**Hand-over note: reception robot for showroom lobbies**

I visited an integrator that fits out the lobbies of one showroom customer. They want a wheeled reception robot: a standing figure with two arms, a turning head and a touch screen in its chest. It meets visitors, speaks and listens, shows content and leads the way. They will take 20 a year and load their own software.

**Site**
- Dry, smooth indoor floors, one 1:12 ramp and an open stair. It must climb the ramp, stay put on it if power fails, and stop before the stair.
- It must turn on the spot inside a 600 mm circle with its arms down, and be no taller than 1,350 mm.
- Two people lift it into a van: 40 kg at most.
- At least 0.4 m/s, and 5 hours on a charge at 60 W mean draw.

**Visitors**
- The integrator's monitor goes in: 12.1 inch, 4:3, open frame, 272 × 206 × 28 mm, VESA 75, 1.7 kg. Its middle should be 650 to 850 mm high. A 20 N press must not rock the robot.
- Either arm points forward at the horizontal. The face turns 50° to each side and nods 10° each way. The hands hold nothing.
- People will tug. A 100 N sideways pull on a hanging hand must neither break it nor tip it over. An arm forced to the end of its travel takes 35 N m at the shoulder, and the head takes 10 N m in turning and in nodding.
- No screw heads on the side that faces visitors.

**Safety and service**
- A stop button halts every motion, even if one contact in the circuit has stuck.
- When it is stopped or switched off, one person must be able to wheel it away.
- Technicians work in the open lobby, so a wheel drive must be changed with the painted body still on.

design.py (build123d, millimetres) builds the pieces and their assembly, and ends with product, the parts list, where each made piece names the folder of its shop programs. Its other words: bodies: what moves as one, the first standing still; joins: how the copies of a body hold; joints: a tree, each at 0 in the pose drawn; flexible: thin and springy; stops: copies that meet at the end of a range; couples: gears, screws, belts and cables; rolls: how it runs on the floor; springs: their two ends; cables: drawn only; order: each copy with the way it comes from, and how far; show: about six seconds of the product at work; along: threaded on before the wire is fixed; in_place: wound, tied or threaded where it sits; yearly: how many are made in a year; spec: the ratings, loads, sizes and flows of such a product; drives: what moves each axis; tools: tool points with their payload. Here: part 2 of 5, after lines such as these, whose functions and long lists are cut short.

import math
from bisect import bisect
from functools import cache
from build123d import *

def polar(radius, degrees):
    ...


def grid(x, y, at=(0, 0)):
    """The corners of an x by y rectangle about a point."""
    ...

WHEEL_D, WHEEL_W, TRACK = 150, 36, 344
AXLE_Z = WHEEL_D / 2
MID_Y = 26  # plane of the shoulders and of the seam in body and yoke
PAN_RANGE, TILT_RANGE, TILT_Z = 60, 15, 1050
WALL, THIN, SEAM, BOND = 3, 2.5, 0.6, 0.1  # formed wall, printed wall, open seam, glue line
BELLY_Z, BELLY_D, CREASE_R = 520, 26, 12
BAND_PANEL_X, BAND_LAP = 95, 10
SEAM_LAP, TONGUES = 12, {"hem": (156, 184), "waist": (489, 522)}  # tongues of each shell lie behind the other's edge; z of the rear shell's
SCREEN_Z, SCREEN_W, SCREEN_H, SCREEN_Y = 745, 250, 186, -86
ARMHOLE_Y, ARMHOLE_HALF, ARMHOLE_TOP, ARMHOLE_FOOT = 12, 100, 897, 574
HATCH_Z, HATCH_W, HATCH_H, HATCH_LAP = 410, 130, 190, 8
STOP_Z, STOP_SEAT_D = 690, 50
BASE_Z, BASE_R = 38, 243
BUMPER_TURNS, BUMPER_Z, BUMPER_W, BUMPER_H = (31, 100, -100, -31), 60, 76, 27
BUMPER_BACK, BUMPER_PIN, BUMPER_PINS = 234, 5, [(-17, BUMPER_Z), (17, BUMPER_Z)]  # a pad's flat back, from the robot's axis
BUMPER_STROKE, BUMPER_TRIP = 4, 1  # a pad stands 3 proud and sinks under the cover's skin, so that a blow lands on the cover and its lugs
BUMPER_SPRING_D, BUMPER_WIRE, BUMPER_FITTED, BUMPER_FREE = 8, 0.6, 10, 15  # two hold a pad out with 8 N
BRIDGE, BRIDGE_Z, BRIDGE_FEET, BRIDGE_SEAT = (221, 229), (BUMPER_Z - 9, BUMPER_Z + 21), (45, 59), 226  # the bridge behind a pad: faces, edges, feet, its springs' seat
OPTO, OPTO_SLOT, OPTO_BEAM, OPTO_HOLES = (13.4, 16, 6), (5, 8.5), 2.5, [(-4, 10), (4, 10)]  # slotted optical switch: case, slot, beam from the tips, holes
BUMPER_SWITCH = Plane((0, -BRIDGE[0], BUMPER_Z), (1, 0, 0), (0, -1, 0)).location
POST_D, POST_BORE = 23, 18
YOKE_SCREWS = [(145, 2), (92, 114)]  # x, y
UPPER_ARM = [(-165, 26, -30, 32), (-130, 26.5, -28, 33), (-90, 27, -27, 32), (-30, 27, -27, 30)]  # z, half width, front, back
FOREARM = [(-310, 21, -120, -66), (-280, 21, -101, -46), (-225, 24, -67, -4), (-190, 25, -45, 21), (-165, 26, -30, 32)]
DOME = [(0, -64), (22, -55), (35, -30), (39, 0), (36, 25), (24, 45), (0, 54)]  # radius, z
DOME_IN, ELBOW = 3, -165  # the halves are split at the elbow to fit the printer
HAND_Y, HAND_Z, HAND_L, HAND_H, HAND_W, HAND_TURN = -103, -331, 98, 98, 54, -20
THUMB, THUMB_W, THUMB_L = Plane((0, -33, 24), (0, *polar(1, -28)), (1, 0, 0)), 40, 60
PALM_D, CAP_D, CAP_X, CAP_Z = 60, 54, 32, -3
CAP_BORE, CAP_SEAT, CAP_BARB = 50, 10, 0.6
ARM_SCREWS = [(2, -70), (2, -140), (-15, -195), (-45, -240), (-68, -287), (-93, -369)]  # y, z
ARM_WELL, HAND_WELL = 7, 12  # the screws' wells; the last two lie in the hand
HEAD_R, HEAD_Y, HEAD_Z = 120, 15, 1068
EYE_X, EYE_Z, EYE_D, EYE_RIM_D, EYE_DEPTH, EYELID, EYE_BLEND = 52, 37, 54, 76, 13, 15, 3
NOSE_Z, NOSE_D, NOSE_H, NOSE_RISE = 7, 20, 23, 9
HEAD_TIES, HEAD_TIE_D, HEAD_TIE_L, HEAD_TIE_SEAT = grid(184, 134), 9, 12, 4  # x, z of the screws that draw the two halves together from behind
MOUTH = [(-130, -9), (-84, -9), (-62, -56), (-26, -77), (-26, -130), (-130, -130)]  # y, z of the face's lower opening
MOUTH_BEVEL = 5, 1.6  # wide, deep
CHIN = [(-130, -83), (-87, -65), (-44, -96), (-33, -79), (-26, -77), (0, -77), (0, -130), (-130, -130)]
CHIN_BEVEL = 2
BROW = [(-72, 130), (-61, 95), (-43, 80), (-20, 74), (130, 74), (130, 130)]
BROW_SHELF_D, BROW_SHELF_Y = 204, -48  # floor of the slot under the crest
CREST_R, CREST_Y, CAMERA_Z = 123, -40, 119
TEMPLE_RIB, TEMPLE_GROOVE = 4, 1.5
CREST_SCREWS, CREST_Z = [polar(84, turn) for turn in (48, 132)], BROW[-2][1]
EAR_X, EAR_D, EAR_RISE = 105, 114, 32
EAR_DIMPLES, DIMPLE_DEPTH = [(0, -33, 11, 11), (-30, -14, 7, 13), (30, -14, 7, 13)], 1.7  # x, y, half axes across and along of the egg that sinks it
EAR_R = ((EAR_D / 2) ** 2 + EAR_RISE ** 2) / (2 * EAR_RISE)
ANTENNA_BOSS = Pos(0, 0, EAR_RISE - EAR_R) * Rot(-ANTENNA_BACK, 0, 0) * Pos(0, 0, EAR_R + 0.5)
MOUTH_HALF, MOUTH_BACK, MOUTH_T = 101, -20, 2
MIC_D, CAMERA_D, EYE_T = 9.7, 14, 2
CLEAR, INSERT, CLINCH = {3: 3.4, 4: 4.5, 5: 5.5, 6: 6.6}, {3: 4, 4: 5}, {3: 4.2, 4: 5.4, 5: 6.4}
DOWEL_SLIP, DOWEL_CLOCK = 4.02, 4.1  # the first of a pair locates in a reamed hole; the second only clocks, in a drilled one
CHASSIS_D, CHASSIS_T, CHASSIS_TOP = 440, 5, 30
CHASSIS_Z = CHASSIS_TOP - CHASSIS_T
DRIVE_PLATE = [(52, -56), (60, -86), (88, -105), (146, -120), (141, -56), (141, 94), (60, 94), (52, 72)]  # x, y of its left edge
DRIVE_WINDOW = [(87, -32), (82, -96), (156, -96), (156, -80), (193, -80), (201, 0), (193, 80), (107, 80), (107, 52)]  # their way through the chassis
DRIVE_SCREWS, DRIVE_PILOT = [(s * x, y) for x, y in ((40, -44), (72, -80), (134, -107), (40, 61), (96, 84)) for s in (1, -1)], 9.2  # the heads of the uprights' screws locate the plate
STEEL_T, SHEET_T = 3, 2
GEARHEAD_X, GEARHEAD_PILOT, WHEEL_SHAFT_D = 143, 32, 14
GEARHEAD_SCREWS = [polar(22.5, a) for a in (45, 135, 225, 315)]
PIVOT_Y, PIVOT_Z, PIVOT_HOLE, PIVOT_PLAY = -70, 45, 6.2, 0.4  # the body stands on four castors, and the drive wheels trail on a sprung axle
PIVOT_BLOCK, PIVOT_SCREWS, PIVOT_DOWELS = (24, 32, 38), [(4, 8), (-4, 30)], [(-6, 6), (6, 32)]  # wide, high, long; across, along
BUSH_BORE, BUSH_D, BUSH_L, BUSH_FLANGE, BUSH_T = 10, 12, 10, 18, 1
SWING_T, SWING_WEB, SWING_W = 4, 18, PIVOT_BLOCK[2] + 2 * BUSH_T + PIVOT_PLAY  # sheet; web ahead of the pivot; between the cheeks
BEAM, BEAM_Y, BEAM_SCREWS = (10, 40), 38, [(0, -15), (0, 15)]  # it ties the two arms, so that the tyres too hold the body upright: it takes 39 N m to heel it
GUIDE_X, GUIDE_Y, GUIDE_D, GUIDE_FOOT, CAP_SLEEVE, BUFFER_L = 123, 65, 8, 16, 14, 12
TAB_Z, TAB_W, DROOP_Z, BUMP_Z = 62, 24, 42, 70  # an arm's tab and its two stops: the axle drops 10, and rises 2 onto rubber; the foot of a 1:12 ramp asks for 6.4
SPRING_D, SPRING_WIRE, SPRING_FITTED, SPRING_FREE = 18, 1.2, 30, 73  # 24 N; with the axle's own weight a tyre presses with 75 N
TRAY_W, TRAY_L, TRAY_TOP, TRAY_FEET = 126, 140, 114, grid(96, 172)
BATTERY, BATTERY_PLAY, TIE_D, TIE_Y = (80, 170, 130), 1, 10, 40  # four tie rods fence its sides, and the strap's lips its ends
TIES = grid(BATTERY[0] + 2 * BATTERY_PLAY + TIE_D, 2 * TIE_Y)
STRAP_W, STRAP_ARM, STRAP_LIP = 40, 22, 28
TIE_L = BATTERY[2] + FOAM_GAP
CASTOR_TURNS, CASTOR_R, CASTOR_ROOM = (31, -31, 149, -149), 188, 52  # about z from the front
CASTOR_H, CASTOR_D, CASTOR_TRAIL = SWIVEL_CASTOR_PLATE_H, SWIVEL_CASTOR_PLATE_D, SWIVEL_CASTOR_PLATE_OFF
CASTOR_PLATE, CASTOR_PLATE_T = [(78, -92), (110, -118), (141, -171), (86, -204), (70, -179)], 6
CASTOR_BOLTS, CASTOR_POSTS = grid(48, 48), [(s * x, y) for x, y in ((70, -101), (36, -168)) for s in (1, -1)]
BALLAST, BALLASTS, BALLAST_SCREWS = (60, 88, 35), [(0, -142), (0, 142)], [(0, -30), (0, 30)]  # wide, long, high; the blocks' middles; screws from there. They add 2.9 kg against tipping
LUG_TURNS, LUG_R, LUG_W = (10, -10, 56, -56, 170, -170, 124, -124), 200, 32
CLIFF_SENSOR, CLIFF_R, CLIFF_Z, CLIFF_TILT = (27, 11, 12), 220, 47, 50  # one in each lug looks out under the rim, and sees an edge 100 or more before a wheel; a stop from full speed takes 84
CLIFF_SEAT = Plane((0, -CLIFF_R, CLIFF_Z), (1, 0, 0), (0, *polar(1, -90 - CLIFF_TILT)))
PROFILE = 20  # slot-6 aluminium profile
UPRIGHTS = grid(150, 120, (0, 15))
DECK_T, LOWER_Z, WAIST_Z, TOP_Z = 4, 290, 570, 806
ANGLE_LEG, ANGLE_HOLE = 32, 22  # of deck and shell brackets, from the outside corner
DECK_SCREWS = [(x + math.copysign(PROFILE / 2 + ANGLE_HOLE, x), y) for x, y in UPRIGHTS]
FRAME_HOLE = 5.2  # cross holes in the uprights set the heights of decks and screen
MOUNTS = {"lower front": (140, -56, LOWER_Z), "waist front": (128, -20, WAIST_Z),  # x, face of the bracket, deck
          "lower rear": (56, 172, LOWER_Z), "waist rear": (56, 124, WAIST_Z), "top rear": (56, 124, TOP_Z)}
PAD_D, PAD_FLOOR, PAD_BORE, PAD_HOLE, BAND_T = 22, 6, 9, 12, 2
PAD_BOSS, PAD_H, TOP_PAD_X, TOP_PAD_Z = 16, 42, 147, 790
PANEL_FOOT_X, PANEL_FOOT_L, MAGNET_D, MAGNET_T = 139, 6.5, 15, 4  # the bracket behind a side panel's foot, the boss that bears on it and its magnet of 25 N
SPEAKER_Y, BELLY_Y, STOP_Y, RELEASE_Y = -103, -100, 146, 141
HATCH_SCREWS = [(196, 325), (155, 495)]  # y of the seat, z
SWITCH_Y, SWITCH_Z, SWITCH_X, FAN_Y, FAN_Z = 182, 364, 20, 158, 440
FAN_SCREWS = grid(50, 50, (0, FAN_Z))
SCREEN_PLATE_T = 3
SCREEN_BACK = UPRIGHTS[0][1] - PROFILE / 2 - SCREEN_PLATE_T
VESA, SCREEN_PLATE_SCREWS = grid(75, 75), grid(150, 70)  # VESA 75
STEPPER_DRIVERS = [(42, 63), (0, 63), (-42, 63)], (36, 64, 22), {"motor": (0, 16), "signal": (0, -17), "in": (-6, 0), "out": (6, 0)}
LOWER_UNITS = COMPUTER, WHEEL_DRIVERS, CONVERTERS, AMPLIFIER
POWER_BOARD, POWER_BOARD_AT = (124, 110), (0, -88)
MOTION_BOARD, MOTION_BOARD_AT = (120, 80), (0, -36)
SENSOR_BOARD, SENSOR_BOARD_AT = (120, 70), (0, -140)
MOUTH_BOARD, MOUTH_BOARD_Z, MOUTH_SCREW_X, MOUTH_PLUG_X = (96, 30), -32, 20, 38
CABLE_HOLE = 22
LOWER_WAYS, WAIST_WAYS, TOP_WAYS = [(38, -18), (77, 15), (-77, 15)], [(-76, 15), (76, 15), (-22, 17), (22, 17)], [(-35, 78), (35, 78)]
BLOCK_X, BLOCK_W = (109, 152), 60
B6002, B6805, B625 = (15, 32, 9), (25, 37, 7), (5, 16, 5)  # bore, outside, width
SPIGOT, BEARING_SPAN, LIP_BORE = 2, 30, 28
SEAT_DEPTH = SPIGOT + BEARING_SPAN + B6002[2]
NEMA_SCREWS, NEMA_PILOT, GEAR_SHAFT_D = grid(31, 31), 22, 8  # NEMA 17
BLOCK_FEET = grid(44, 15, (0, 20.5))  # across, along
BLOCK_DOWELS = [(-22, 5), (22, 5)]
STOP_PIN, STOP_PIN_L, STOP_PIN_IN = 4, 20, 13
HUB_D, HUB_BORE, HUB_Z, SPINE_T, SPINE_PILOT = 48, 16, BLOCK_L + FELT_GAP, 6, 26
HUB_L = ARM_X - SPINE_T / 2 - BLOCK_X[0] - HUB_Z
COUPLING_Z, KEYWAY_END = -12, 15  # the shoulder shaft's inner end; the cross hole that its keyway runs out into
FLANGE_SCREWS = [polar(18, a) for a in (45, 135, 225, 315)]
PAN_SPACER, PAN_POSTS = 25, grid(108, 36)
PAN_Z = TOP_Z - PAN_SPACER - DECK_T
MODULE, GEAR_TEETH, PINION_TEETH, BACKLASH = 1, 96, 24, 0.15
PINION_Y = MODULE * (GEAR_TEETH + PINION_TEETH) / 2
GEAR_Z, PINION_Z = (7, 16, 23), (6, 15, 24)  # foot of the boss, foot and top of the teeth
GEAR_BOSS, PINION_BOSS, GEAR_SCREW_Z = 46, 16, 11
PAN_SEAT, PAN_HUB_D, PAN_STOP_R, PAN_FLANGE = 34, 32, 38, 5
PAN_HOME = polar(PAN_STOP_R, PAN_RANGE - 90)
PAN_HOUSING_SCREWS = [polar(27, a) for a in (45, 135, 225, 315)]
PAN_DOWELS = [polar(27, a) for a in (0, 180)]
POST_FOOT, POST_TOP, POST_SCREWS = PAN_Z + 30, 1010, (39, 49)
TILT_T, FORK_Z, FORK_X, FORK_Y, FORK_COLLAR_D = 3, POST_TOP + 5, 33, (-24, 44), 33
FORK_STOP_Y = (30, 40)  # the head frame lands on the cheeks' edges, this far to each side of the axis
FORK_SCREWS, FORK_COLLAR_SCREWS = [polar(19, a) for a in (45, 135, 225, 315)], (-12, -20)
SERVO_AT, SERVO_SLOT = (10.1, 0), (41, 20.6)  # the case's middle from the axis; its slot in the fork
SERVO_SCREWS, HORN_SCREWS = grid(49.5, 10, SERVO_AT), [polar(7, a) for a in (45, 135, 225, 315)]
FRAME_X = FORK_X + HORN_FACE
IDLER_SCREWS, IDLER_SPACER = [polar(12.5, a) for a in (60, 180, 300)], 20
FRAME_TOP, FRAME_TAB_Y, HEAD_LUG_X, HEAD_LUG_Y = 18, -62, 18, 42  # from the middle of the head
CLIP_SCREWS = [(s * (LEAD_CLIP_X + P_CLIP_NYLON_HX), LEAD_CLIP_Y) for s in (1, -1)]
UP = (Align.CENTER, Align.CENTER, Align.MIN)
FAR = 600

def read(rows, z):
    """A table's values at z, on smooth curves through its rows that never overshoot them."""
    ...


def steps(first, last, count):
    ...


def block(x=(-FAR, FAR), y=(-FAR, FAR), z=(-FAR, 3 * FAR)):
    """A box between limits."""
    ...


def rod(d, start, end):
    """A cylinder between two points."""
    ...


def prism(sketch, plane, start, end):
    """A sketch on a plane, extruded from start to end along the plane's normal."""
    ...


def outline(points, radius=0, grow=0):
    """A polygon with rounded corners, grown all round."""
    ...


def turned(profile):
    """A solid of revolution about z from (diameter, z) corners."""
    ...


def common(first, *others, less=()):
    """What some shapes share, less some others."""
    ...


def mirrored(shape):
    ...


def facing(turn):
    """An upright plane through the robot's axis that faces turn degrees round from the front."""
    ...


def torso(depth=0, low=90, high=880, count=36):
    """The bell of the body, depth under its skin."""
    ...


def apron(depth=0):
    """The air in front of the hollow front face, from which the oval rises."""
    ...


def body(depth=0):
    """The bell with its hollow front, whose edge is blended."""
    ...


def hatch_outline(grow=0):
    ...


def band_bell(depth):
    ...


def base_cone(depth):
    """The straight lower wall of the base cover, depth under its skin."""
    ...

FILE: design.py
def make_bumper_bridge():
    """Bonded inside the base cover: it guides a pad's pins, seats its springs, ends its stroke and carries its switch on two pegs."""
    (back, face), (wide, high, thick) = BRIDGE, OPTO
    with BuildPart() as bridge:
        add(block((0, BRIDGE_FEET[1]), (-face, -back), BRIDGE_Z))
        add(block(BRIDGE_FEET, (-BASE_R, -back), BRIDGE_Z))
        add(block((30, 35), (BUMPER_STROKE - BUMPER_BACK, -back), (BUMPER_Z - 5, BUMPER_Z + 5)))
        mirror(about=Plane.YZ)
        add(base_cone(WALL + BOND), mode=Mode.INTERSECT)
        add([facing(0) * bore for bore in pins(BUMPER_PIN + 0.5, BUMPER_PINS, back, face) + pins(BUMPER_SPRING_D + 0.6, BUMPER_PINS, BRIDGE_SEAT, face)], mode=Mode.SUBTRACT)
        pocket, window, lead = slab(wide + 0.6, high + 0.6, 0, thick, 0, (0, high / 2 - OPTO_BEAM)), slab(OPTO_SLOT[0], 7, 0, face - back), block((-2, 2), (0, FAR), (0, thick - 1))
        add([BUMPER_SWITCH * cut for cut in (pocket, window, lead)], mode=Mode.SUBTRACT)
        add([BUMPER_SWITCH * peg for peg in pins(1.9, OPTO_HOLES, 2, thick)])
    return bridge.part


# ======== Arms
def limb(rows, depth, past=0):
    """A loft of ellipses through rows; past runs it on beyond the elbow."""
    low, high = rows[0][0] - past * (rows[0][0] == ELBOW), rows[-1][0] + past * (rows[-1][0] == ELBOW)
    with BuildPart() as part:
        for z in steps(low, high, 8):
            half, front, back = read(rows, z)
            with BuildSketch(Plane((0, (front + back) / 2, z))):
                Ellipse(half - depth, (back - front) / 2 - 1.1 * depth)
        loft()
    return part.part


HAND = Pos(0, HAND_Y, HAND_Z) * Rot(HAND_TURN, 0, 0)


@cache
def upper_arm(depth=0):
    with BuildPart() as arm:
        with BuildSketch(Plane.XZ.shift_origin((-DOME_IN, 0, 0))):
            with BuildLine():
                points = [(r * (1 - depth / math.hypot(r, z)), z * (1 - depth / math.hypot(r, z))) for r, z in DOME]
                add(Edge.make_spline([Vector(p) for p in points], [Vector(1, 0), Vector(-1, 0)], scale=False))
                Line(points[-1], points[0])
            make_face()
        revolve(axis=Axis((-DOME_IN, 0, 0), (0, 0, 1)))
        add(limb(UPPER_ARM, depth, depth))
    return arm.part


@cache
def forearm(depth=0):
    with BuildPart() as hand:
        with BuildSketch(Plane.YZ):
            RectangleRounded(HAND_L - 2 * depth, HAND_H - 2 * depth, 35 - depth)
        extrude(amount=HAND_W / 2 - depth, both=True)
        fillet(hand.edges().filter_by(Axis.X, reverse=True), 14 - depth)
        with BuildSketch(THUMB):
            Ellipse(THUMB_W / 2 - depth, THUMB_L / 2 - depth)
            split(bisect_by=Plane.YZ)
        revolve(axis=Axis(THUMB.origin, THUMB.y_dir))
    with BuildPart() as arm:
        add(HAND * hand.part)
        add(limb(FOREARM, depth, depth))
    return arm.part


def arm_half(skin, side, screws):
    """The outer (1) or inner (-1) half of an arm section. Its bosses pinch the spine; the screws go in from the inner side."""
    well = lambda *at: HAND_WELL if side < 0 and at in ARM_SCREWS[-2:] else ARM_WELL
    bosses = [rod(well(y, z) + 3, (side * SPINE_T / 2, y, z), (side * 60, y, z)) for y, z in screws]
    with BuildPart() as half:
        add(common(skin(), block(x=sorted((side * SEAM / 2, side * FAR)))))
        add(common(skin(THIN), less=bosses), mode=Mode.SUBTRACT)
        for y, z in screws:
            if side > 0:
                add(rod(INSERT[3], (0, y, z), (SPINE_T / 2 + 8, y, z)), mode=Mode.SUBTRACT)
            else:
                add([rod(CLEAR[3], (0, y, z), (-60, y, z)), rod(well(y, z), (-SPINE_T / 2 - 4, y, z), (-60, y, z))], mode=Mode.SUBTRACT)
    return half.part


@cache
def make_upper_arm_outer_left():
    with BuildPart() as half:
        add(arm_half(upper_arm, 1, [s for s in ARM_SCREWS if s[1] > ELBOW]))
        add(rod(CAP_D + 1, (CAP_X - CAP_SEAT, 0, CAP_Z), (CAP_X, 0, CAP_Z)))  # seat of the shoulder cap
        add(rod(CAP_BORE, (0, 0, CAP_Z), (60, 0, CAP_Z)), mode=Mode.SUBTRACT)
        add(rod(CAP_D + 1, (CAP_X, 0, CAP_Z), (60, 0, CAP_Z)), mode=Mode.SUBTRACT)
    return half.part


@cache
def make_upper_arm_inner_left():
    return common(arm_half(upper_arm, -1, [s for s in ARM_SCREWS if s[1] > ELBOW]), less=[rod(HUB_D + 1, (0, 0, 0), (-60, 0, 0))])


def forearm_half(side):
    return common(arm_half(forearm, side, [s for s in ARM_SCREWS if s[1] < ELBOW]), less=[rod(PALM_D, (side * 15, HAND_Y, HAND_Z), (side * 60, HAND_Y, HAND_Z))])


@cache
def make_forearm_outer_left():
    return forearm_half(1)


@cache
def make_forearm_inner_left():
    return forearm_half(-1)


def make_upper_arm_outer_right():
    return mirrored(make_upper_arm_outer_left())


def make_upper_arm_inner_right():
    return mirrored(make_upper_arm_inner_left())


def make_forearm_outer_right():
    return mirrored(make_forearm_outer_left())


def make_forearm_inner_right():
    return mirrored(make_forearm_inner_left())


def make_palm_insert():
    """A hollow blue dish with a round lip; z = 0 is the hand's face."""
    r = PALM_D / 2 - BOND
    with BuildPart() as palm:
        with BuildSketch(Plane.XZ):
            with BuildLine():
                TangentArc((0, -7), (r - 4, 0), tangent=(1, 0))
                ThreePointArc((r - 4, 0), (r - 1, 1.5), (r + 1.5, 0))
                Polyline((r + 1.5, 0), (r, 0), (r, -3), (r - 4, -3))
                TangentArc((0, -9), (r - 4, -3), tangent=(1, 0))
                Line((0, -9), (0, -7))
            make_face()
        revolve(axis=Axis.Z)
    return palm.part


def make_shoulder_cap():
    """Four fingers snap behind its seat; their 45 degree backs let it be prised off for the flange screws."""
    outer, inner, barb = CAP_BORE - 0.6, CAP_BORE - 3, CAP_BORE + 2 * CAP_BARB
    with BuildPart() as cap:
        add(turned([(inner, 0), (inner, -CAP_SEAT - 4), (outer - 0.4, -CAP_SEAT - 4), (barb, -CAP_SEAT - 2 * CAP_BARB), (barb, -CAP_SEAT - CAP_BARB), (outer, 0.3 - CAP_SEAT), (outer, 0)]))
        with BuildSketch():
            with PolarLocations(CAP_BORE / 2, 4, 45):
                Rectangle(8, 8)
        extrude(amount=-2 * CAP_SEAT, mode=Mode.INTERSECT)
        Cylinder(CAP_D / 2, 4, align=UP)
        fillet(cap.edges().sort_by(Axis.Z)[-1], 3)
        add(rod(inner - 2, (0, 0, 0), (0, 0, 2)), mode=Mode.SUBTRACT)
    return cap.part


# ======== Head
def ball(radius):
    with BuildPart() as part:
        Sphere(radius, rotation=(0, 90, 0))
    return part.part


def across(points, radius=0, grow=0):
    """A side outline, run through the whole head."""
    return prism(outline(points, radius, grow), Plane.YZ, -200, 200)


def bevelled(part, radius, wide, deep):
    """A piece of a ball, with a flat bevel where its skin ends."""
    skin = part.faces().filter_by(GeomType.SPHERE)
    rim = [edge for face in part.faces() - skin for edge in face.edges() if abs((edge @ 0.5).length - radius) < 0.01]
    return part.solid().chamfer(wide, deep, rim, skin[0])


def on_face(x, z):
    """The plane that touches the head's ball at x, z of the face."""
    out = Vector(x, -math.sqrt(HEAD_R ** 2 - x * x - z * z), z)
    return Plane(out, Vector(0, 0, 1).cross(out), out)


def neck_slot():
    """The post's way through the underside as the head nods."""
    with BuildPart() as slot:
        with BuildSketch(Plane((0, -HEAD_Y, -85))):
            SlotCenterToCenter(2 * (HEAD_R + TILT_Z - HEAD_Z) * math.tan(math.radians(TILT_RANGE + 1)), POST_D + 8, rotation=90)
        extrude(amount=-60)
    return slot.part


def tie_bosses(y):
    """A boss round each screw of the seam, from the seam to y, run out into the wall."""
    with BuildSketch() as bosses:
        for x, z in HEAD_TIES:
            SlotCenterPoint(Vector(x, z) * 1.05, (x, z), HEAD_TIE_D)
    return common(prism(bosses.sketch, Plane.XZ, 0, -y), ball(HEAD_R - 1), block(z=(CHIN[4][1], CREST_Z)))


def head_half(side, skin):
    """Half of the ball, with flat seats for the ears, a gusseted shelf that lies on the head frame, and four bosses that meet the other half's."""
    wide, near, far = HEAD_LUG_X + 8, side * (HEAD_LUG_Y - 8), side * HEAD_R
    shelf = both_sides([(wide, near), (wide, near + side * 16), (10, near + side * 46), (10, far)], 0)
    gusset = outline([(near, FRAME_TOP), (far, FRAME_TOP), (far, FRAME_TOP + 54), (near, FRAME_TOP + 16)])
    lugs = [prism(shelf, Plane.XY, FRAME_TOP, FRAME_TOP + 7), prism(gusset, Plane.YZ, -5, 5)]
    with BuildPart() as half:
        add(common(skin, block((-EAR_X, EAR_X), sorted((side * SEAM / 2, side * FAR)))))
        add(common(ball(HEAD_R - THIN), block(x=(THIN - EAR_X, EAR_X - THIN)), less=lugs), mode=Mode.SUBTRACT)
        add([across(BROW, 0), rod(EAR_D - 24, (-200, 0, 0), (-90, 0, 0)), rod(EAR_D - 24, (200, 0, 0), (90, 0, 0))], mode=Mode.SUBTRACT)
        for x in (-HEAD_LUG_X, HEAD_LUG_X):
            add(rod(CLEAR[3], (x, side * HEAD_LUG_Y, FRAME_TOP), (x, side * HEAD_LUG_Y, FRAME_TOP + 7)), mode=Mode.SUBTRACT)
        add(tie_bosses(far if side > 0 else -HEAD_TIE_L))
    return half.part


def tie_holes(d, start, end):
    return [rod(d, (x, start, z), (x, end, z)) for x, z in HEAD_TIES]


def nose_tip():
    """An upright egg, half sunk into the face; its flat back is the microphone's boss."""
    r = NOSE_D / 2
    with BuildPart() as nose:
        with BuildSketch(Plane.YZ):
            with Locations((0, NOSE_RISE - r)):
                Ellipse(NOSE_H - r, r)
                split(bisect_by=Plane.YZ)
                Circle(r)
                Rectangle(FAR, FAR, align=(Align.CENTER, Align.MAX), mode=Mode.INTERSECT)
        revolve(axis=Axis((0, 0, NOSE_RISE - r), (0, 1, 0)))
        split(bisect_by=Plane.XY.offset(-7))
    return nose.part


def make_face_shell():
    rim = math.sqrt(HEAD_R ** 2 - (EYE_RIM_D / 2) ** 2) - HEAD_R
    socket = turned([(0, -30), (EYE_D, -30), (EYE_D, -EYE_DEPTH), (2 * EYE_RIM_D - EYE_D, 2 * rim + EYE_DEPTH), (2 * EYE_RIM_D - EYE_D, 5), (0, 5)])
    lid = common(Pos(0, 0, -66) * ball(63), block(y=(EYELID, 50), z=(-EYE_DEPTH - 2, 5)))
    with BuildPart() as face:
        add(head_half(-1, bevelled(common(ball(HEAD_R), less=[across(MOUTH, 11)]), HEAD_R, *MOUTH_BEVEL)))
        for x in (-EYE_X, EYE_X):
            eye = on_face(x, EYE_Z)
            add(common(eye * turned([(0, -EYE_DEPTH - 2), (EYE_D + 10, -EYE_DEPTH - 2), (EYE_RIM_D + 12, rim), (0, rim)]), ball(HEAD_R - 1)))
            add(eye * common(socket, less=[lid]), mode=Mode.SUBTRACT)
            fillet([edge for edge in face.edges() if all(abs((eye.to_local_coords(edge @ t) - (0, 0, rim)).length - EYE_RIM_D / 2) < 0.01 for t in (0, 0.5))], EYE_BLEND)
        shelf = lambda d: rod(d, (0, BROW_SHELF_Y, 0), (0, -HEAD_R, 0))
        add(common(shelf(BROW_SHELF_D), ball(HEAD_R - 1), block(z=(CREST_Z + 4, FAR)), less=[shelf(BROW_SHELF_D - 2 * THIN)]))
        nose = on_face(0, NOSE_Z)
        add(nose * nose_tip())
        add(nose * turned([(0, -8), (MIC_D + 2 * BOND, -8), (MIC_D + 2 * BOND, -2), (4.5, -2), (4.5, NOSE_RISE + 1), (0, NOSE_RISE + 1)]), mode=Mode.SUBTRACT)
        add(tie_holes(INSERT[3], 0, -8), mode=Mode.SUBTRACT)
        add(block(z=(-FAR, CHIN[4][1])), mode=Mode.SUBTRACT)
    return face.part


def make_rear_head_shell():
    with BuildPart() as shell:
        add(head_half(1, ball(HEAD_R)))
        add([neck_slot(), *tie_holes(CLEAR[3] + 0.4, 0, HEAD_TIE_SEAT), *tie_holes(6.5, HEAD_TIE_SEAT, HEAD_R)], mode=Mode.SUBTRACT)
        for x, y in CREST_SCREWS:
            add(common(block((x - 6, x + 6), (y - 6, FAR), (CREST_Z - 10, CREST_Z)), ball(HEAD_R - 1)))
            add(rod(INSERT[3], (x, y, CREST_Z), (x, y, CREST_Z - 8)), mode=Mode.SUBTRACT)
    return shell.part


def make_chin():
    with BuildPart() as chin:
        add(common(ball(HEAD_R + 1), across(CHIN, 0)))
        chamfer([edge for edge in chin.edges().filter_by(GeomType.LINE, reverse=True) if edge.bounding_box().max.Y < CHIN[3][0] + 1], CHIN_BEVEL)
        add([ball(HEAD_R - THIN), neck_slot()], mode=Mode.SUBTRACT)
    return chin.part


def make_mouth_panel():
    """A frosted piece of a ball, bonded behind face and chin."""
    r = HEAD_R - THIN - BOND
    return common(ball(r), block((-MOUTH_HALF, MOUTH_HALF), (-FAR, MOUTH_BACK), (-FAR, MOUTH[0][1] + 5)),
                  less=[ball(r - MOUTH_T), *[prism(notch, Plane.XZ, 0, FAR) for notch in (mouth_notch(), *boss_notches())]])


def mouth_notch():
    return outline([(-20, -140), (20, -140), (20, -95), (-20, -95)], 8)


def boss_notches():
    """They let the mouth panel past the face's lower bosses"""
    return [Pos(Vector(x, z) + Vector(x, z).normalized() * 7) * disc(HEAD_TIE_D + 15) for x, z in HEAD_TIES if z < 0]


def make_crest():
    """The cap over the brow, with the camera pod, a fin behind it and a ridge at each temple. It comes off for the head screws."""
    with BuildPart() as pod:
        with BuildSketch(Plane.XZ.offset(-CREST_Y + 2)) as arch:
            with Locations((0, CAMERA_Z - 4)):
                Rectangle(44, 48)
            fillet(arch.vertices().group_by(Axis.Y)[-1], 21)
        with BuildSketch(Plane.XZ.offset(0)) as arch:
            with Locations((0, CAMERA_Z - 8)):
                Rectangle(34, 40)
            fillet(arch.vertices().group_by(Axis.Y)[-1], 16)
        loft()
        fillet(pod.faces().sort_by(Axis.Y)[0].edges().sort_by(Axis.Z)[1:], 1.8)
    with BuildPart() as temple:
        for z, wide, long in ((2, 13, 31), (9, 9, 28), (14, 3, 21)):
            with BuildSketch(Plane.XY.offset(z)):
                Ellipse(wide, long)
        loft()
        with BuildSketch(Plane.XY.offset(8)), GridLocations(TEMPLE_RIB + TEMPLE_GROOVE, 0, 2, 1):
            Rectangle(TEMPLE_GROOVE, 70)
        extrude(amount=10, mode=Mode.SUBTRACT)
    with BuildPart() as crest:
        add(common(ball(CREST_R), across(BROW, 0, -SEAM), block(y=(CREST_Y, FAR))))
        add(pod.part)
        add(prism(outline([(-5, 117), (-5, 130), (58, 138), (38, 122), (44, 110)], 1.5), Plane.YZ, -4, 4))
        for side in (-1, 1):
            add(Pos(side * 71, -4, 89) * Rot(0, side * 42, 0) * temple.part)
        add(common(ball(CREST_R - THIN), block(y=(CREST_Y + THIN, FAR), z=(CREST_Z + 4, FAR))), mode=Mode.SUBTRACT)
        add(ball(HEAD_R - 5), mode=Mode.SUBTRACT)
        add(block((-12, 12), (CREST_Y + 1, -8), (90, CAMERA_Z + 8)), mode=Mode.SUBTRACT)
        add(rod(20, (0, CREST_Y, CAMERA_Z), (0, CREST_Y - 4, CAMERA_Z)))
        add(rod(CAMERA_D + 2 * BOND, (0, -8, CAMERA_Z), (0, -60, CAMERA_Z)), mode=Mode.SUBTRACT)
        for x, y in CREST_SCREWS:
            add(common(rod(11, (x, y, CREST_Z), (x, y, CREST_R)), ball(CREST_R - 1)))
        add(pins(CLEAR[3], CREST_SCREWS, CREST_Z, CREST_R), mode=Mode.SUBTRACT)
        add(pins(7, CREST_SCREWS, CREST_Z + 4.5, CREST_R), mode=Mode.SUBTRACT)
    return crest.part


def make_ear_cap_left():
    """A hollow dome on z = 0 with three dimples."""
    r = EAR_R
    with BuildPart() as ear:
        with Locations((0, 0, EAR_RISE - r)):
            Sphere(r, rotation=(0, 0, 90))
            Sphere(r - 3.2, mode=Mode.SUBTRACT)
        for x, y, short, long in EAR_DIMPLES:
            out = Vector(x, y, math.sqrt(r * r - x * x - y * y)) / r
            egg = Plane(out * (r + short - DIMPLE_DEPTH) + (0, 0, EAR_RISE - r), out, out.cross(Vector(-y, x)))
            with BuildSketch(egg):
                Ellipse(short, long)
                split(bisect_by=Plane.YZ)
            revolve(axis=Axis(egg.origin, egg.y_dir), mode=Mode.SUBTRACT)
        split(bisect_by=Plane.XY)
    return ear.part


def make_ear_cap_right():
    """The same, with a flat boss for the antenna."""
    with BuildPart() as ear:
        add([make_ear_cap_left(), ANTENNA_BOSS * drum(13, -5, 0)])
        add(ANTENNA_BOSS * drum(6.4, -6, 1), mode=Mode.SUBTRACT)
    return ear.part


# ======== Small printed pieces behind the shells
def make_cover_lug():
    """Screwed to the chassis from below; the base cover is set on its toes and bonded to it. A cliff sensor lies in its sloping pocket, and pulls out under the cover's rim."""
    half, top, (wide, high, deep) = LUG_W / 2, BASE_Z + 28, CLIFF_SENSOR
    side = [(LUG_R - 8, CHASSIS_TOP), (LUG_R + 14, CHASSIS_TOP), (BASE_R - 17, BASE_Z - 2.5), (BASE_R - 1, BASE_Z - 2.5), (BASE_R - 1, top), (BASE_R - 9, top),
            (BASE_R - 13, top - 9), (LUG_R + 7, top - 9), (LUG_R - 8, CHASSIS_TOP + 12)]
    with BuildPart() as lug:
        add(prism(outline([(-r, z) for r, z in side]), Plane.YZ, -half, half))
        add(Pos(0, 0, -BOND) * common(block(z=(BASE_Z, top + 1)), less=[base_cone(WALL + BOND)]), mode=Mode.SUBTRACT)
        add([CLIFF_SEAT * slab(wide + 2 * BOND, high + 2 * BOND, -deep, 40), CLIFF_SEAT * slab(wide - 12, high - 2, -40, 0)], mode=Mode.SUBTRACT)
        add(pins(INSERT[4], [(0, -LUG_R)], CHASSIS_TOP, CHASSIS_TOP + 10), mode=Mode.SUBTRACT)
    return lug.part


def lining(skin, y, z):
    """A strip that lies inside a skin's left flank."""
    return common(skin, block((BAND_PANEL_X, FAR), y, z), less=[Pos(-WALL, 0, 0) * skin])


@cache
def flank_pad(mount, skin, front, back):
    """A long flange that is bonded inside the front shell's flank, and a ribbed web from it to the boss of an insert."""
    x, y, deck = MOUNTS[mount]
    z = deck - ANGLE_HOLE
    web = fused(block((x, FAR), (front + 4, y), (z - 2.5, z + 2.5)), block((x, FAR), (y - 5, y), (z - 7, z + 7)))
    with BuildPart() as pad:
        add(lining(skin, (front, back), (z - PAD_H / 2, z + PAD_H / 2)))
        add(common(web, Pos(-1, 0, 0) * skin))
        add(rod(PAD_BOSS, (x, y, z), (x, y - 24, z)))
        add(rod(INSERT[4], (x, y, z), (x, y - 11, z)), mode=Mode.SUBTRACT)
    return pad.part


@cache
def shell_pad(mount):
    """Bonded inside the rear shell, where its spigot finds the routed hole; it takes the head of a screw."""
    x, y, deck = MOUNTS[mount]
    at = lambda y: (x, y, deck - ANGLE_HOLE)
    with BuildPart() as pad:
        add(common(rod(PAD_D, at(y), at(y + 60)), torso(WALL + BOND)))
        add(common(rod(PAD_HOLE - 0.4, at(y), at(y + 60)), Pos(0, -1, 0) * torso()))
        add([rod(CLEAR[4] + 0.5, at(y), at(FAR)), rod(PAD_BORE, at(y + PAD_FLOOR), at(FAR))], mode=Mode.SUBTRACT)
    return pad.part


def make_lower_front_pad_left():
    return flank_pad("lower front", band_bell(WALL + BAND_T + 2 * BOND), -120, MID_Y - 20)


def make_lower_front_pad_right():
    return mirrored(make_lower_front_pad_left())


def make_waist_front_pad_left():
    return flank_pad("waist front", torso(WALL + BOND), -76, MID_Y + SEAM_LAP)


def make_waist_front_pad_right():
    return mirrored(make_waist_front_pad_left())


@cache
def make_top_front_pad_left():
    """Bonded into the corner of the chest beside the screen; its post reaches back to the screen plate."""
    at = lambda y: (TOP_PAD_X, y, TOP_PAD_Z)
    face = ARMHOLE_Y - ARMHOLE_HALF - 5
    with BuildPart() as pad:
        add(common(block((TOP_PAD_X - 10, FAR), (-FAR, face), (TOP_PAD_Z - 30, TOP_PAD_Z + 30)), Pos(-BOND, BOND, 0) * body(WALL)))
        add(rod(PAD_BOSS, at(SCREEN_BACK), at(face)))
        add(rod(INSERT[4], at(SCREEN_BACK), at(SCREEN_BACK - 11)), mode=Mode.SUBTRACT)
    return pad.part


def make_top_front_pad_right():
    return mirrored(make_top_front_pad_left())


@cache
def tongue(level):
    """Bonded inside the rear shell; its end lies behind the front shell's edge."""
    return lining(torso(WALL + BOND), (MID_Y - SEAM_LAP, MID_Y + 3 * SEAM_LAP), TONGUES[level])


def make_hem_tongue_left():
    return tongue("hem")


def make_hem_tongue_right():
    return mirrored(tongue("hem"))


def make_waist_tongue_left():
    return tongue("waist")


def make_waist_tongue_right():
    return mirrored(tongue("waist"))


def make_lower_rear_pad_left():
    return shell_pad("lower rear")


def make_lower_rear_pad_right():
    return mirrored(shell_pad("lower rear"))


def make_waist_rear_pad_left():
    return shell_pad("waist rear")


def make_waist_rear_pad_right():
    return mirrored(shell_pad("waist rear"))


def make_top_rear_pad_left():
    return shell_pad("top rear")


def make_top_rear_pad_right():
    return mirrored(shell_pad("top rear"))


def hatch_lug(index):
    y, z = HATCH_SCREWS[index]
    out = math.copysign(1, z - HATCH_Z)
    edge = HATCH_Z + out * HATCH_H / 2
    return common(block((-14, 14), (y - 14, FAR), sorted((z - out * 7, edge + out * 16))), torso(WALL + BOND),
                  less=[block(y=(y, FAR), z=sorted((HATCH_Z, edge))), rod(INSERT[4], (0, y, z), (0, y - 11, z))])


def make_lower_hatch_lug():
    return hatch_lug(0)


def make_upper_hatch_lug():
    return hatch_lug(1)

def make_hatch():
    """Laps over its opening; it has a well for switch and socket, and vents over the fan."""
    well = lambda grow: outline([grid(84, 40, (0, SWITCH_Z))[k] for k in (0, 2, 3, 1)], 6, grow)
    with BuildPart() as hatch:
        add(common(prism(hatch_outline(HATCH_LAP), Plane.XZ, -230, -120), less=[torso(-SEAM)]))
        add(prism(well(2), Plane.XZ, -225, 2 - SWITCH_Y))
        add([rod(13, (0, y, z), (0, 225, z)) for y, z in HATCH_SCREWS] + [rod(9, (x, FAN_Y, z), (x, 225, z)) for x, z in FAN_SCREWS])
        add(torso(-SEAM - 2), mode=Mode.INTERSECT)
        add(prism(well(0), Plane.XZ, -230, -SWITCH_Y), mode=Mode.SUBTRACT)
        add([rod(PAD_BORE, (0, y + 4, z), (0, FAR, z)) for y, z in HATCH_SCREWS] + [rod(INSERT[3], (x, FAN_Y, z), (x, FAN_Y + 8, z)) for x, z in FAN_SCREWS], mode=Mode.SUBTRACT)
        with BuildSketch(Plane.XZ):
            with Locations(*[(0, z) for _, z in HATCH_SCREWS]):
                Circle(CLEAR[4] / 2 + 0.25)
            with Locations((-SWITCH_X, SWITCH_Z)):
                Rectangle(22.2, 28.5)  # cut-out of a 22 x 28 rocker switch
            with Locations((SWITCH_X, SWITCH_Z)):
                Circle(8.15)  # GX16 socket
            with Locations((0, FAN_Z)), GridLocations(0, 6, 1, 9):
                SlotOverall(38, 3.5)
        extrude(amount=-FAR, mode=Mode.SUBTRACT)
    return hatch.part


def make_stop_seat():
    """The yellow ground of the stop button."""
    at = lambda y: (0, y, STOP_Z)
    with BuildPart() as seat:
        add(common(rod(STOP_SEAT_D + 12, at(120), at(STOP_Y)), less=[torso(-2 * BOND)]))
        add(rod(STOP_SEAT_D - 3 * BOND, at(STOP_Y - 11), at(STOP_Y)))
        add([rod(STOP_SEAT_D - 5, at(0), at(STOP_Y - THIN)), rod(22.3, at(0), at(FAR))], mode=Mode.SUBTRACT)  # 22 mm panel hole
    return seat.part


def make_belly_cup():
    """The well behind the belly hole; the presence sensor looks through its slot."""
    at = lambda y: (0, y, BELLY_Z)
    with BuildPart() as cup:
        add(common(rod(BELLY_D + 9, at(BELLY_Y), at(-140)), less=[apron(WALL + BOND), rod(BELLY_D + 1, at(BELLY_Y - 10), at(-150))]))
        with BuildSketch(Plane.XZ):
            with Locations((0, BELLY_Z + 2)):
                SlotOverall(22, 6)
        extrude(amount=130, mode=Mode.SUBTRACT)
    return cup.part


# ======== Sheet metal
def plate(shape, thickness, holes=(), cuts=()):
    """A flat piece on z = 0. holes: (diameter, places); a diameter of 3, 4, 5, 6 or 8 is a thread."""
    with BuildPart() as part:
        with BuildSketch():
            add(shape)
            for d, places in holes:
                with Locations(*places):
                    Circle(d / 2, mode=Mode.SUBTRACT)
            for cut in cuts:
                add(cut, mode=Mode.SUBTRACT)
        extrude(amount=thickness)
    return part.part


def panel(x, y, radius=4, at=(0, 0)):
    return outline([grid(x, y, at)[k] for k in (0, 2, 3, 1)], radius)


def both_sides(right, radius):
    return outline(right + [(-x, y) for x, y in right[::-1]], radius)


def disc(d):
    with BuildSketch() as shape:
        Circle(d / 2)
    return shape.sketch


def arc_slot(radius, middle, half, width, pin):
    """A slot about the origin whose ends stop a pin half degrees to each side of middle."""
    half -= math.degrees((width - pin) / 2 / radius)
    with BuildSketch() as slot:
        with BuildLine(mode=Mode.PRIVATE):
            way = CenterArc((0, 0), radius, middle - half, 2 * half)
        SlotArc(way, width)
    return slot.sketch


def bent(middle, thickness):
    """The section of a bent strip from the corners of its middle line; the inside radius is one thickness."""
    corners, sides = [Vector(p) for p in middle], []
    normals = [(b - a).normalized().cross(Vector(0, 0, 1)) for a, b in zip(corners, corners[1:])]
    shifts = [normals[0], *(a + b for a, b in zip(normals, normals[1:])), normals[-1]]
    for side in (1, -1):
        sides.append([p + n * side * thickness / 2 for p, n in zip(corners, shifts)])
    with BuildSketch() as section:
        add(outline([(p.X, p.Y) for p in sides[0] + sides[1][::-1]]))
        for k in range(1, len(corners) - 1):
            left_turn = normals[k - 1].cross(normals[k]).Z > 0
            for points, outside in zip(sides, (left_turn, not left_turn)):
                fillet(section.vertices().sort_by_distance(points[k])[0], thickness * (2 if outside else 1))
    return section.sketch


def shifted(places, by):
    return [(x + a, y + b) for a, b in by for x, y in places]


def module_screws(unit):
    places, (x, y, _), _ = unit
    return shifted(grid(x - 16, y - 9) if x > 100 else [(0, 4.5 - y / 2), (0, y / 2 - 4.5)], places)


def board_screws(size, at=(0, 0)):
    return grid(size[0] - 10, size[1] - 10, at)


def bracket_screws(deck):
    return [(s * x + across, y - math.copysign(ANGLE_HOLE - 2, y)) for x, y, z in MOUNTS.values() if z == deck for s in (1, -1) for across in (-8, 8)]


def under_blocks(places, x, y):
    """Holes (across, along) in the feet of a left block that begins at x, y, and of the right one, which is turned round."""
    return [(s * (x + along), y + s * across) for s in (1, -1) for across, along in places]


def dowel_holes(pairs):
    return [(DOWEL_SLIP, pairs[::2]), (DOWEL_CLOCK, pairs[1::2])]


CASTORS = [polar(CASTOR_R, turn - 90) for turn in CASTOR_TURNS]
CASTOR_TOPS = [Rot(0, 0, turn) * Pos(0, -CASTOR_R, CASTOR_H) for turn in CASTOR_TURNS]
PIVOT_X = GEARHEAD_X - (SWING_W + PIVOT_BLOCK[2]) / 2
GUIDES = [(GUIDE_X, GUIDE_Y), (-GUIDE_X, GUIDE_Y)]
LUG_SCREWS = [polar(LUG_R, turn - 90) for turn in LUG_TURNS]
BLOCK_SCREWS = under_blocks(BLOCK_FEET, BLOCK_X[0], MID_Y)
YOKE_POSTS = [(s * YOKE_SCREWS[1][0], YOKE_SCREWS[1][1]) for s in (1, -1)]


def make_chassis_plate():
    with BuildSketch() as shape:
        Circle(CHASSIS_D / 2)
        with Locations(*CASTORS):
            Circle(CASTOR_ROOM, mode=Mode.SUBTRACT)
        fillet([v for v in shape.vertices() if abs(v.Y) > WHEEL_D / 2 and math.hypot(v.X, v.Y) > CHASSIS_D / 2 - 0.1], 3)
    screws = UPRIGHTS + [(x, s * y) for x, y in CASTOR_POSTS for s in (1, -1)] + shifted(BALLAST_SCREWS, BALLASTS)
    return plate(shape.sketch, CHASSIS_T, [(CLEAR[5], screws), (CLEAR[4], LUG_SCREWS), (4, TRAY_FEET), (CLINCH[5], DRIVE_SCREWS)], [both_sides(DRIVE_WINDOW, 7)])


def make_drive_plate():
    screws = DRIVE_SCREWS + GUIDES + under_blocks(PIVOT_SCREWS, PIVOT_X, PIVOT_Y)
    return plate(both_sides(DRIVE_PLATE, 6), CHASSIS_T, [(CLEAR[5], screws), (DRIVE_PILOT, UPRIGHTS), *dowel_holes(under_blocks(PIVOT_DOWELS, PIVOT_X, PIVOT_Y))])


@cache
def make_swing_arm_left():
    """A U about the pivot. Its long cheek, on z = 0, carries gearmotor and cross beam, and ends in the tab that the spring presses on."""
    t, (u, v), guide, tab = SWING_T, (-PIVOT_Y, AXLE_Z - PIVOT_Z), GUIDE_Y - PIVOT_Y, TAB_Z - PIVOT_Z
    web, inner, near, far, half = -SWING_WEB - t / 2, -SWING_W - t / 2, guide - TAB_W / 2, guide + TAB_W / 2, 16
    end = u + BEAM_Y + 8
    cheek = [(-30, -half), (u, -half), (far, -half / 2), (far, half / 2), (end, half / 2), (end, v + 23), (u + 15, v + 29), (u - 20, v + 29), (half, half), (-30, half)]
    with BuildPart() as arm:
        add(prism(bent([(14, inner), (web, inner), (web, t / 2), (far, t / 2)], t), Plane.XZ, -60, half))
        add(prism(outline(cheek), Plane.XY, -60, t), mode=Mode.INTERSECT)
        add(prism(bent([(0, t / 2), (tab + t / 2, t / 2), (tab + t / 2, GUIDE_X - GEARHEAD_X - TAB_W / 2)], t), Plane.YZ, near, far))
        Hole(PIVOT_HOLE / 2)
        with Locations((u, v)):
            Hole(GEARHEAD_PILOT / 2 + 0.15)
            with Locations(*GEARHEAD_SCREWS, *shifted(BEAM_SCREWS, [(BEAM_Y, 0)])):
                Hole(CLEAR[5] / 2)
        add(rod(GUIDE_D + 4, (guide, tab, GUIDE_X - GEARHEAD_X), (guide, tab + t, GUIDE_X - GEARHEAD_X)), mode=Mode.SUBTRACT)
    return arm.part


def make_swing_arm_right():
    return mirrored(make_swing_arm_left())


def make_castor_plate():
    """Carries two castors; the front one carries the sensor board too."""
    bolts = [tuple((top * Pos(at)).position)[:2] for top in CASTOR_TOPS[:2] for at in CASTOR_BOLTS]
    return plate(both_sides(CASTOR_PLATE, 6), CASTOR_PLATE_T, [(6, bolts), (5, CASTOR_POSTS), (3, board_screws(SENSOR_BOARD, SENSOR_BOARD_AT))])


def make_battery_tray():
    t, top, leg = SHEET_T, TRAY_TOP - CHASSIS_TOP - SHEET_T / 2, (TRAY_L - SHEET_T) / 2
    with BuildPart() as tray:
        add(prism(bent([(-leg - 26, t / 2), (-leg, t / 2), (-leg, top), (leg, top), (leg, t / 2), (leg + 26, t / 2)], t), Plane.YZ, -TRAY_W / 2, TRAY_W / 2))
        with Locations(*TRAY_FEET, *TIES):
            Hole(CLEAR[5] / 2)
    return tray.part


def make_battery_strap():
    """It lies along the pack with a lip over each end; two cross arms reach the tie rods."""
    t, end = SHEET_T, BATTERY[1] / 2 + BATTERY_PLAY + SHEET_T / 2
    with BuildPart() as strap:
        add(prism(bent([(-end, -STRAP_LIP), (-end, t / 2), (end, t / 2), (end, -STRAP_LIP)], t), Plane.YZ, -STRAP_W / 2, STRAP_W / 2))
        with BuildSketch(), Locations((0, -TIE_Y), (0, TIE_Y)):
            RectangleRounded(2 * TIES[-1][0] + STRAP_ARM, STRAP_ARM, 6)
        extrude(amount=t)
        fillet([edge for edge in strap.edges().filter_by(Axis.Z) if abs(edge.center().X) < STRAP_W and abs(edge.center().Y) < end - t], 4)
        with Locations(*TIES):
            Hole(CLEAR[5] / 2)
    return strap.part


def angle(thickness, width):
    """An angle with its outside corner on the y axis: one leg along +x on z = 0, the other up."""
    return prism(bent([(ANGLE_LEG, thickness / 2), (thickness / 2, thickness / 2), (thickness / 2, ANGLE_LEG)], thickness), Plane.XZ, -width / 2, width / 2)


def make_deck_bracket():
    with BuildPart() as bracket:
        add(angle(STEEL_T, PROFILE))
        with Locations((ANGLE_HOLE, 0)):
            Hole(CLEAR[5] / 2)
        with Locations(Plane.YZ * Pos(0, ANGLE_HOLE)):
            Hole(CLEAR[5] / 2)
    return bracket.part


def make_shell_bracket():
    with BuildPart() as bracket:
        add(angle(SHEET_T, 30))
        with BuildSketch():
            with Locations((ANGLE_HOLE - 2, 0)), GridLocations(0, 16, 1, 2):
                SlotOverall(9, CLEAR[4])
        extrude(amount=SHEET_T, mode=Mode.SUBTRACT)
        with Locations(Plane.YZ * Pos(0, ANGLE_HOLE)):
            Hole(CLINCH[4] / 2)
    return bracket.part


def make_lower_deck():
    """Its flanks are cut back in front of the brackets, where the front shell's pads pass."""
    step = MOUNTS["lower front"][1]
    shape = both_sides([(70, -150), (125, -128), (125, step), (156, step), (156, 90), (80, MOUNTS["lower rear"][1])], 6)
    small = [at for unit in LOWER_UNITS for at in module_screws(unit)] + board_screws(POWER_BOARD, POWER_BOARD_AT)
    return plate(shape, DECK_T, [(CLEAR[5] + 0.3, DECK_SCREWS), (4, bracket_screws(LOWER_Z)), (3, small), (CABLE_HOLE, LOWER_WAYS)], [panel(PROFILE + 2, PROFILE + 2, 1.5, at) for at in UPRIGHTS])


def make_waist_deck():
    step = MOUNTS["waist front"][1]
    shape = both_sides([(96, -84), (117, -60), (117, step), (143, step), (143, 48), (124, 86), (84, MOUNTS["waist rear"][1])], 6)
    small = module_screws(STEPPER_DRIVERS) + board_screws(MOTION_BOARD, MOTION_BOARD_AT)
    brackets = bracket_screws(WAIST_Z) + grid(2 * (PANEL_FOOT_X - ANGLE_HOLE + 2), 16, (0, MID_Y))
    return plate(shape, DECK_T, [(CLEAR[5] + 0.3, DECK_SCREWS), (4, brackets), (3, small), (CABLE_HOLE, WAIST_WAYS)], [panel(PROFILE + 2, PROFILE + 2, 1.5, at) for at in UPRIGHTS])


def make_shoulder_deck():
    shape = both_sides([(100, -55), (BLOCK_X[1] - 3, -12), (BLOCK_X[1] - 3, 64), (104, MOUNTS["top rear"][1])], 8)
    holes = [(CLEAR[5], UPRIGHTS), (CLEAR[4], BLOCK_SCREWS), (4, bracket_screws(TOP_Z) + PAN_POSTS), (3, YOKE_POSTS), (PAN_HUB_D + 2, [(0, 0)]), (CABLE_HOLE, TOP_WAYS),
             *dowel_holes(under_blocks(BLOCK_DOWELS, BLOCK_X[0], MID_Y))]
    return plate(shape, DECK_T, holes, [arc_slot(PAN_STOP_R, -90, PAN_RANGE, STOP_PIN + 1.4, STOP_PIN)])


def make_pan_plate():
    shape = both_sides([(62, -34), (62, 28), (25, 44), (25, PINION_Y + 25)], 6)
    holes = [(B6805[1] - 3, [(0, 0)]), (4, PAN_HOUSING_SCREWS), (CLEAR[4], PAN_POSTS), (NEMA_PILOT + 0.25, [(0, PINION_Y)]),
             (CLEAR[3] + 0.2, shifted(NEMA_SCREWS, [(0, PINION_Y)])), (5, [PAN_HOME]), *dowel_holes(PAN_DOWELS)]
    return plate(shape, DECK_T, holes)


def make_screen_plate():
    """Its wings hold the top of the front shell."""
    x, z = TOP_PAD_X, TOP_PAD_Z - SCREEN_Z
    shape = both_sides([(87, -50), (x + 9, z - 12), (x + 9, z + 10)], 4)
    return plate(shape, SCREEN_PLATE_T, [(CLEAR[4], VESA + [(x, z), (-x, z)]), (CLEAR[5], SCREEN_PLATE_SCREWS)], [panel(54, 70, 8)])


def make_arm_spine():
    """Drawn in the arm's y and z."""
    edge = [(-27, 25), (27, 25), (27, -22), (22, -45), (22, -100), (16, -166), (-32, -247), (-66, -298), (-86, -376), (-102, -376), (-94, -286), (-58, -233), (-14, -160),
            (-18, -100), (-18, -45), (-27, -22)]
    return plate(outline(edge, 7), SPINE_T, [(SPINE_PILOT + 0.3, [(0, 0)]), (CLEAR[4], FLANGE_SCREWS), (CLEAR[3] + 0.2, ARM_SCREWS)])


def make_tilt_fork():
    """A U on the post. The sloping top edges of its cheeks are the head's hard stops; the servo drops into an open slot with its lead on."""
    t, axis, mid, (front, back), (near, far) = TILT_T, TILT_Z - FORK_Z, FORK_X - TILT_T / 2, FORK_Y, FORK_STOP_Y
    under_frame, (cos, sin) = HEAD_Z + FRAME_TOP - t - TILT_Z, polar(1, TILT_RANGE)
    top_edge = [(y, axis + (under_frame - abs(y) * sin) / cos) for y in (back, near, -near, -far)]
    with BuildPart() as fork:
        add(prism(bent([(-mid, axis + under_frame), (-mid, t / 2), (mid, t / 2), (mid, axis + under_frame)], t), Plane.XZ, -back, far))
        add(prism(outline([(front, -t), (back, -t), *top_edge, (-far, axis + 14), (front, axis + 4)]), Plane.YZ, -FAR, FAR), mode=Mode.INTERSECT)
        Hole(CABLE_HOLE / 2)
        with Locations(*FORK_SCREWS):
            Hole(CLEAR[3] / 2)
        with BuildSketch(Plane.YZ.shift_origin((0, 0, axis))):  # the servo's side
            half, floor, top = SERVO_SLOT[0] / 2, -SERVO_SLOT[1] / 2, top_edge[1][1] - axis
            with Locations(SERVO_AT):
                add(both_sides([(half, floor), (half, top - 3), (half + 2, top + 3)], 0.5))
            with Locations(*SERVO_SCREWS):
                Circle(3 / 2)
        extrude(amount=FORK_X, mode=Mode.SUBTRACT)
        with BuildSketch(Plane.YZ.shift_origin((0, 0, axis))):  # the idler's side
            Circle(CLINCH[5] / 2)
        extrude(amount=-FORK_X, mode=Mode.SUBTRACT)
    return fork.part


def make_head_frame():
    """An upturned U on horn and idler, about the middle of the head; its front tab carries the mouth board."""
    t, top, mid, axis = TILT_T, FRAME_TOP - TILT_T / 2, FRAME_X + TILT_T / 2, Plane.YZ.shift_origin((0, -HEAD_Y, TILT_Z - HEAD_Z))
    half, foot = HEAD_LUG_Y + 9, TILT_Z - HEAD_Z - 20
    with BuildPart() as frame:
        add(prism(bent([(-mid, foot), (-mid, top), (mid, top), (mid, foot)], t), Plane.XZ, -half, half))
        add(prism(outline([(-half, 30), (-half, 2), (-35, foot), (22, foot), (half, 2), (half, 30)]), Plane.YZ, -60, 60), mode=Mode.INTERSECT)
        add(prism(bent([(-half + 1, top), (FRAME_TAB_Y + t / 2, top), (FRAME_TAB_Y + t / 2, MOUTH_BOARD_Z - 8)], t), Plane.YZ, -28, 28))
        Hole(CABLE_HOLE / 2)
        with GridLocations(2 * HEAD_LUG_X, 2 * HEAD_LUG_Y, 2, 2):
            Hole(3 / 2)
        with Locations(*CLIP_SCREWS):
            Hole(4 / 2)
        with Locations(Plane.XZ * Pos(0, MOUTH_BOARD_Z)), GridLocations(2 * MOUTH_SCREW_X, 0, 2, 1):
            Hole(CLINCH[3] / 2)
        with BuildSketch(axis):
            with Locations(*HORN_SCREWS):
                Circle(CLEAR[3] / 2)
        extrude(amount=60, mode=Mode.SUBTRACT)
        with BuildSketch(axis):
            Circle(B625[1] / 2 - 1.5)
            with Locations(*IDLER_SCREWS):
                Circle(3 / 2)
        extrude(amount=-60, mode=Mode.SUBTRACT)
    return frame.part


def make_eye_window():
    return plate(disc(EYE_D + 8), EYE_T)


def profile_section():
    """20 x 20 profile with four slots of 6."""
    side = [(10, -9), (10, -3.1), (8.2, -3.1), (8.2, -5.5), (6.9, -5.5), (3.9, -2.5), (3.9, 2.5), (6.9, 5.5), (8.2, 5.5), (8.2, 3.1), (10, 3.1), (10, 9)]
    return [(x * c - y * s, x * s + y * c) for c, s in ((1, 0), (0, 1), (-1, 0), (0, -1)) for x, y in side]


UPRIGHT_L, UPRIGHT_CORE, UPRIGHT_THREAD = TOP_Z - CHASSIS_TOP, 4.2, 15


def make_upright():
    with BuildPart() as upright:
        add(plate(outline(profile_section()), UPRIGHT_L, [(UPRIGHT_CORE, [(0, 0)])]))
        add(bores(DRILLED["Upright"]), mode=Mode.SUBTRACT)
    return upright.part


# ======== Turned and milled pieces
def broken(profile, size=0.5):
    """A (diameter, z) profile, counter-clockwise, with its outside corners chamfered."""
    points, out = [Vector(d / 2, z) for d, z in profile], []
    for a, b, c in zip([points[-1], *points], points, [*points[1:], points[0]]):
        sharp = b.X > 0 and (b - a).normalized().cross((c - b).normalized()).Z > 0.5
        out += [b + (a - b).normalized() * size, b + (c - b).normalized() * size] if sharp else [b]
    return [(round(2 * p.X, 3), round(p.Y, 3)) for p in out]


def stepped(outside, inside):
    """A turned profile from (diameter, from, to) lengths outside and inside, both listed upward."""
    corners = lambda lengths: [(d, z) for d, low, high in lengths for z in (low, high)]
    return broken(corners(outside) + corners(inside)[::-1])


def tip_d(teeth):
    return MODULE * (teeth + 2)


SLIP = 0.04  # comes off a shaft that slides into its bore
RING_GRIP, PIN_GRIP = 0.01, 0.02  # interference of the inner ring at a spindle's shoulder (m5), and of a stop pin or dowel
RING_SLIP = 0.02  # comes off the rest of the spindle, where the second bearing is bonded with retaining compound
SPRING_Z = TAB_Z + SWING_T
GUIDE_STEP, GUIDE_L, CAP_L = DROOP_Z - CHASSIS_Z, SPRING_Z + SPRING_FITTED - CHASSIS_Z, SPRING_Z + SPRING_FITTED - BUMP_Z - BUFFER_L


def ring_seats(bearing, end, shoulder):
    bore, _, width = bearing
    return [(bore - RING_SLIP, end, shoulder - width - 2), (bore + RING_GRIP, shoulder - width - 1, shoulder)]


TURNED = {
    "Spring guide": stepped([(GUIDE_FOOT, 0, GUIDE_STEP), (GUIDE_D, GUIDE_STEP, GUIDE_L)], [(0, 0, GUIDE_L)]),
    "Pivot sleeve": stepped([(BUSH_BORE - SLIP, 0, SWING_W)], [(PIVOT_HOLE, 0, SWING_W)]),
    "Spring cap": stepped([(CAP_SLEEVE, -CAP_L, 0), (SPRING_D + 2, 0, 3)], [(GUIDE_D + 0.2, -CAP_L, 0), (CLEAR[4], 0, 3)]),
    "Shoulder shaft": stepped([*ring_seats(B6002, COUPLING_Z, SEAT_DEPTH), (19, SEAT_DEPTH, HUB_Z), (HUB_BORE - SLIP, HUB_Z, HUB_Z + 32)], [(GEAR_SHAFT_D, COUPLING_Z, HUB_Z + 32)]),
    "Shoulder spacer": stepped([(B6002[1] - 0.2, 0, BEARING_SPAN - B6002[2])], [(LIP_BORE, 0, BEARING_SPAN - B6002[2])]),
    "Arm hub": stepped([(HUB_D, 0, HUB_L), (SPINE_PILOT, HUB_L, HUB_L + 2.5)], [(HUB_BORE, 0, 33), (22, 33, HUB_L + 2.5)]),
    "Pan housing": stepped([(44, -PAN_SEAT - 2, -PAN_FLANGE), (64, -PAN_FLANGE, 0)], [(B6805[1] - 3, -PAN_SEAT - 2, -PAN_SEAT), (B6805[1], -PAN_SEAT, 0)]),
    "Pan spacer": stepped([(B6805[1] - 0.2, 0, PAN_SEAT - 2 * B6805[2])], [(B6805[1] - 4, 0, PAN_SEAT - 2 * B6805[2])]),
    "Pan hub": stepped([*ring_seats(B6805, -PAN_SEAT - 5, 0), (28, 0, 5), (PAN_HUB_D + 4, 5, GEAR_Z[0]), (PAN_HUB_D - SLIP, GEAR_Z[0], 55)],
                       [(POST_BORE, -PAN_SEAT - 5, POST_FOOT - PAN_Z), (POST_D + 0.1, POST_FOOT - PAN_Z, 55)]),
    "Pan gear": stepped([(GEAR_BOSS, *GEAR_Z[:2]), (tip_d(GEAR_TEETH), *GEAR_Z[1:])], [(PAN_HUB_D, GEAR_Z[0], GEAR_Z[2])]),
    "Pan pinion": stepped([(PINION_BOSS, *PINION_Z[:2]), (tip_d(PINION_TEETH), *PINION_Z[1:])], [(5, PINION_Z[0], PINION_Z[2])]),
    "Fork collar": stepped([(FORK_COLLAR_D, -25, -6), (46, -6, 0)], [(POST_D + 0.1, -25, POST_TOP - FORK_Z), (POST_BORE, POST_TOP - FORK_Z, 0)]),
    "Idler housing": stepped([(33, 0, B625[2] + 2)], [(B625[1], 0, B625[2]), (B625[1] - 3, B625[2], B625[2] + 2)]),
}
GROOVES = {"Shoulder shaft": (14.3, SPIGOT - 1.1, SPIGOT), "Pan hub": (23.9, -PAN_SEAT - 1.3, -PAN_SEAT)}  # DIN 471: diameter, from, to
X, Y, Z = Vector(1, 0, 0), Vector(0, 1, 0), Vector(0, 0, 1)
DRILLED = {  # kind, diameter, mouth, direction, depth; "tap" and "ream" are blind, "tap through", "tap fine" and "ream through" are not
    "Upright": [("tap through", 5, (0, 0, 0), Z, UPRIGHT_THREAD), ("tap through", 5, (0, 0, UPRIGHT_L), -Z, UPRIGHT_THREAD),
                *[("drill", FRAME_HOLE, (PROFILE / 2, 0, z - ANGLE_HOLE - CHASSIS_TOP), -X, PROFILE) for z in (LOWER_Z, WAIST_Z)],
                *[("drill", FRAME_HOLE, (0, PROFILE / 2, SCREEN_Z + z - CHASSIS_TOP), -Y, PROFILE) for _, z in SCREEN_PLATE_SCREWS[:2]]],
    "Spring guide": [("tap", 5, (0, 0, 0), Z, 10), ("tap", 4, (0, 0, GUIDE_L), -Z, 9)],
    "Cross beam": [("tap", 5, (x, y, s * GEARHEAD_X), Z * -s, 14) for s in (1, -1) for x, y in BEAM_SCREWS],
    "Tie rod": [("tap", 5, (0, 0, 0), Z, 12), ("tap", 5, (0, 0, TIE_L), -Z, 12)],
    "Ballast block": [("tap", 5, (x, y, 0), Z, 14) for x, y in BALLAST_SCREWS],
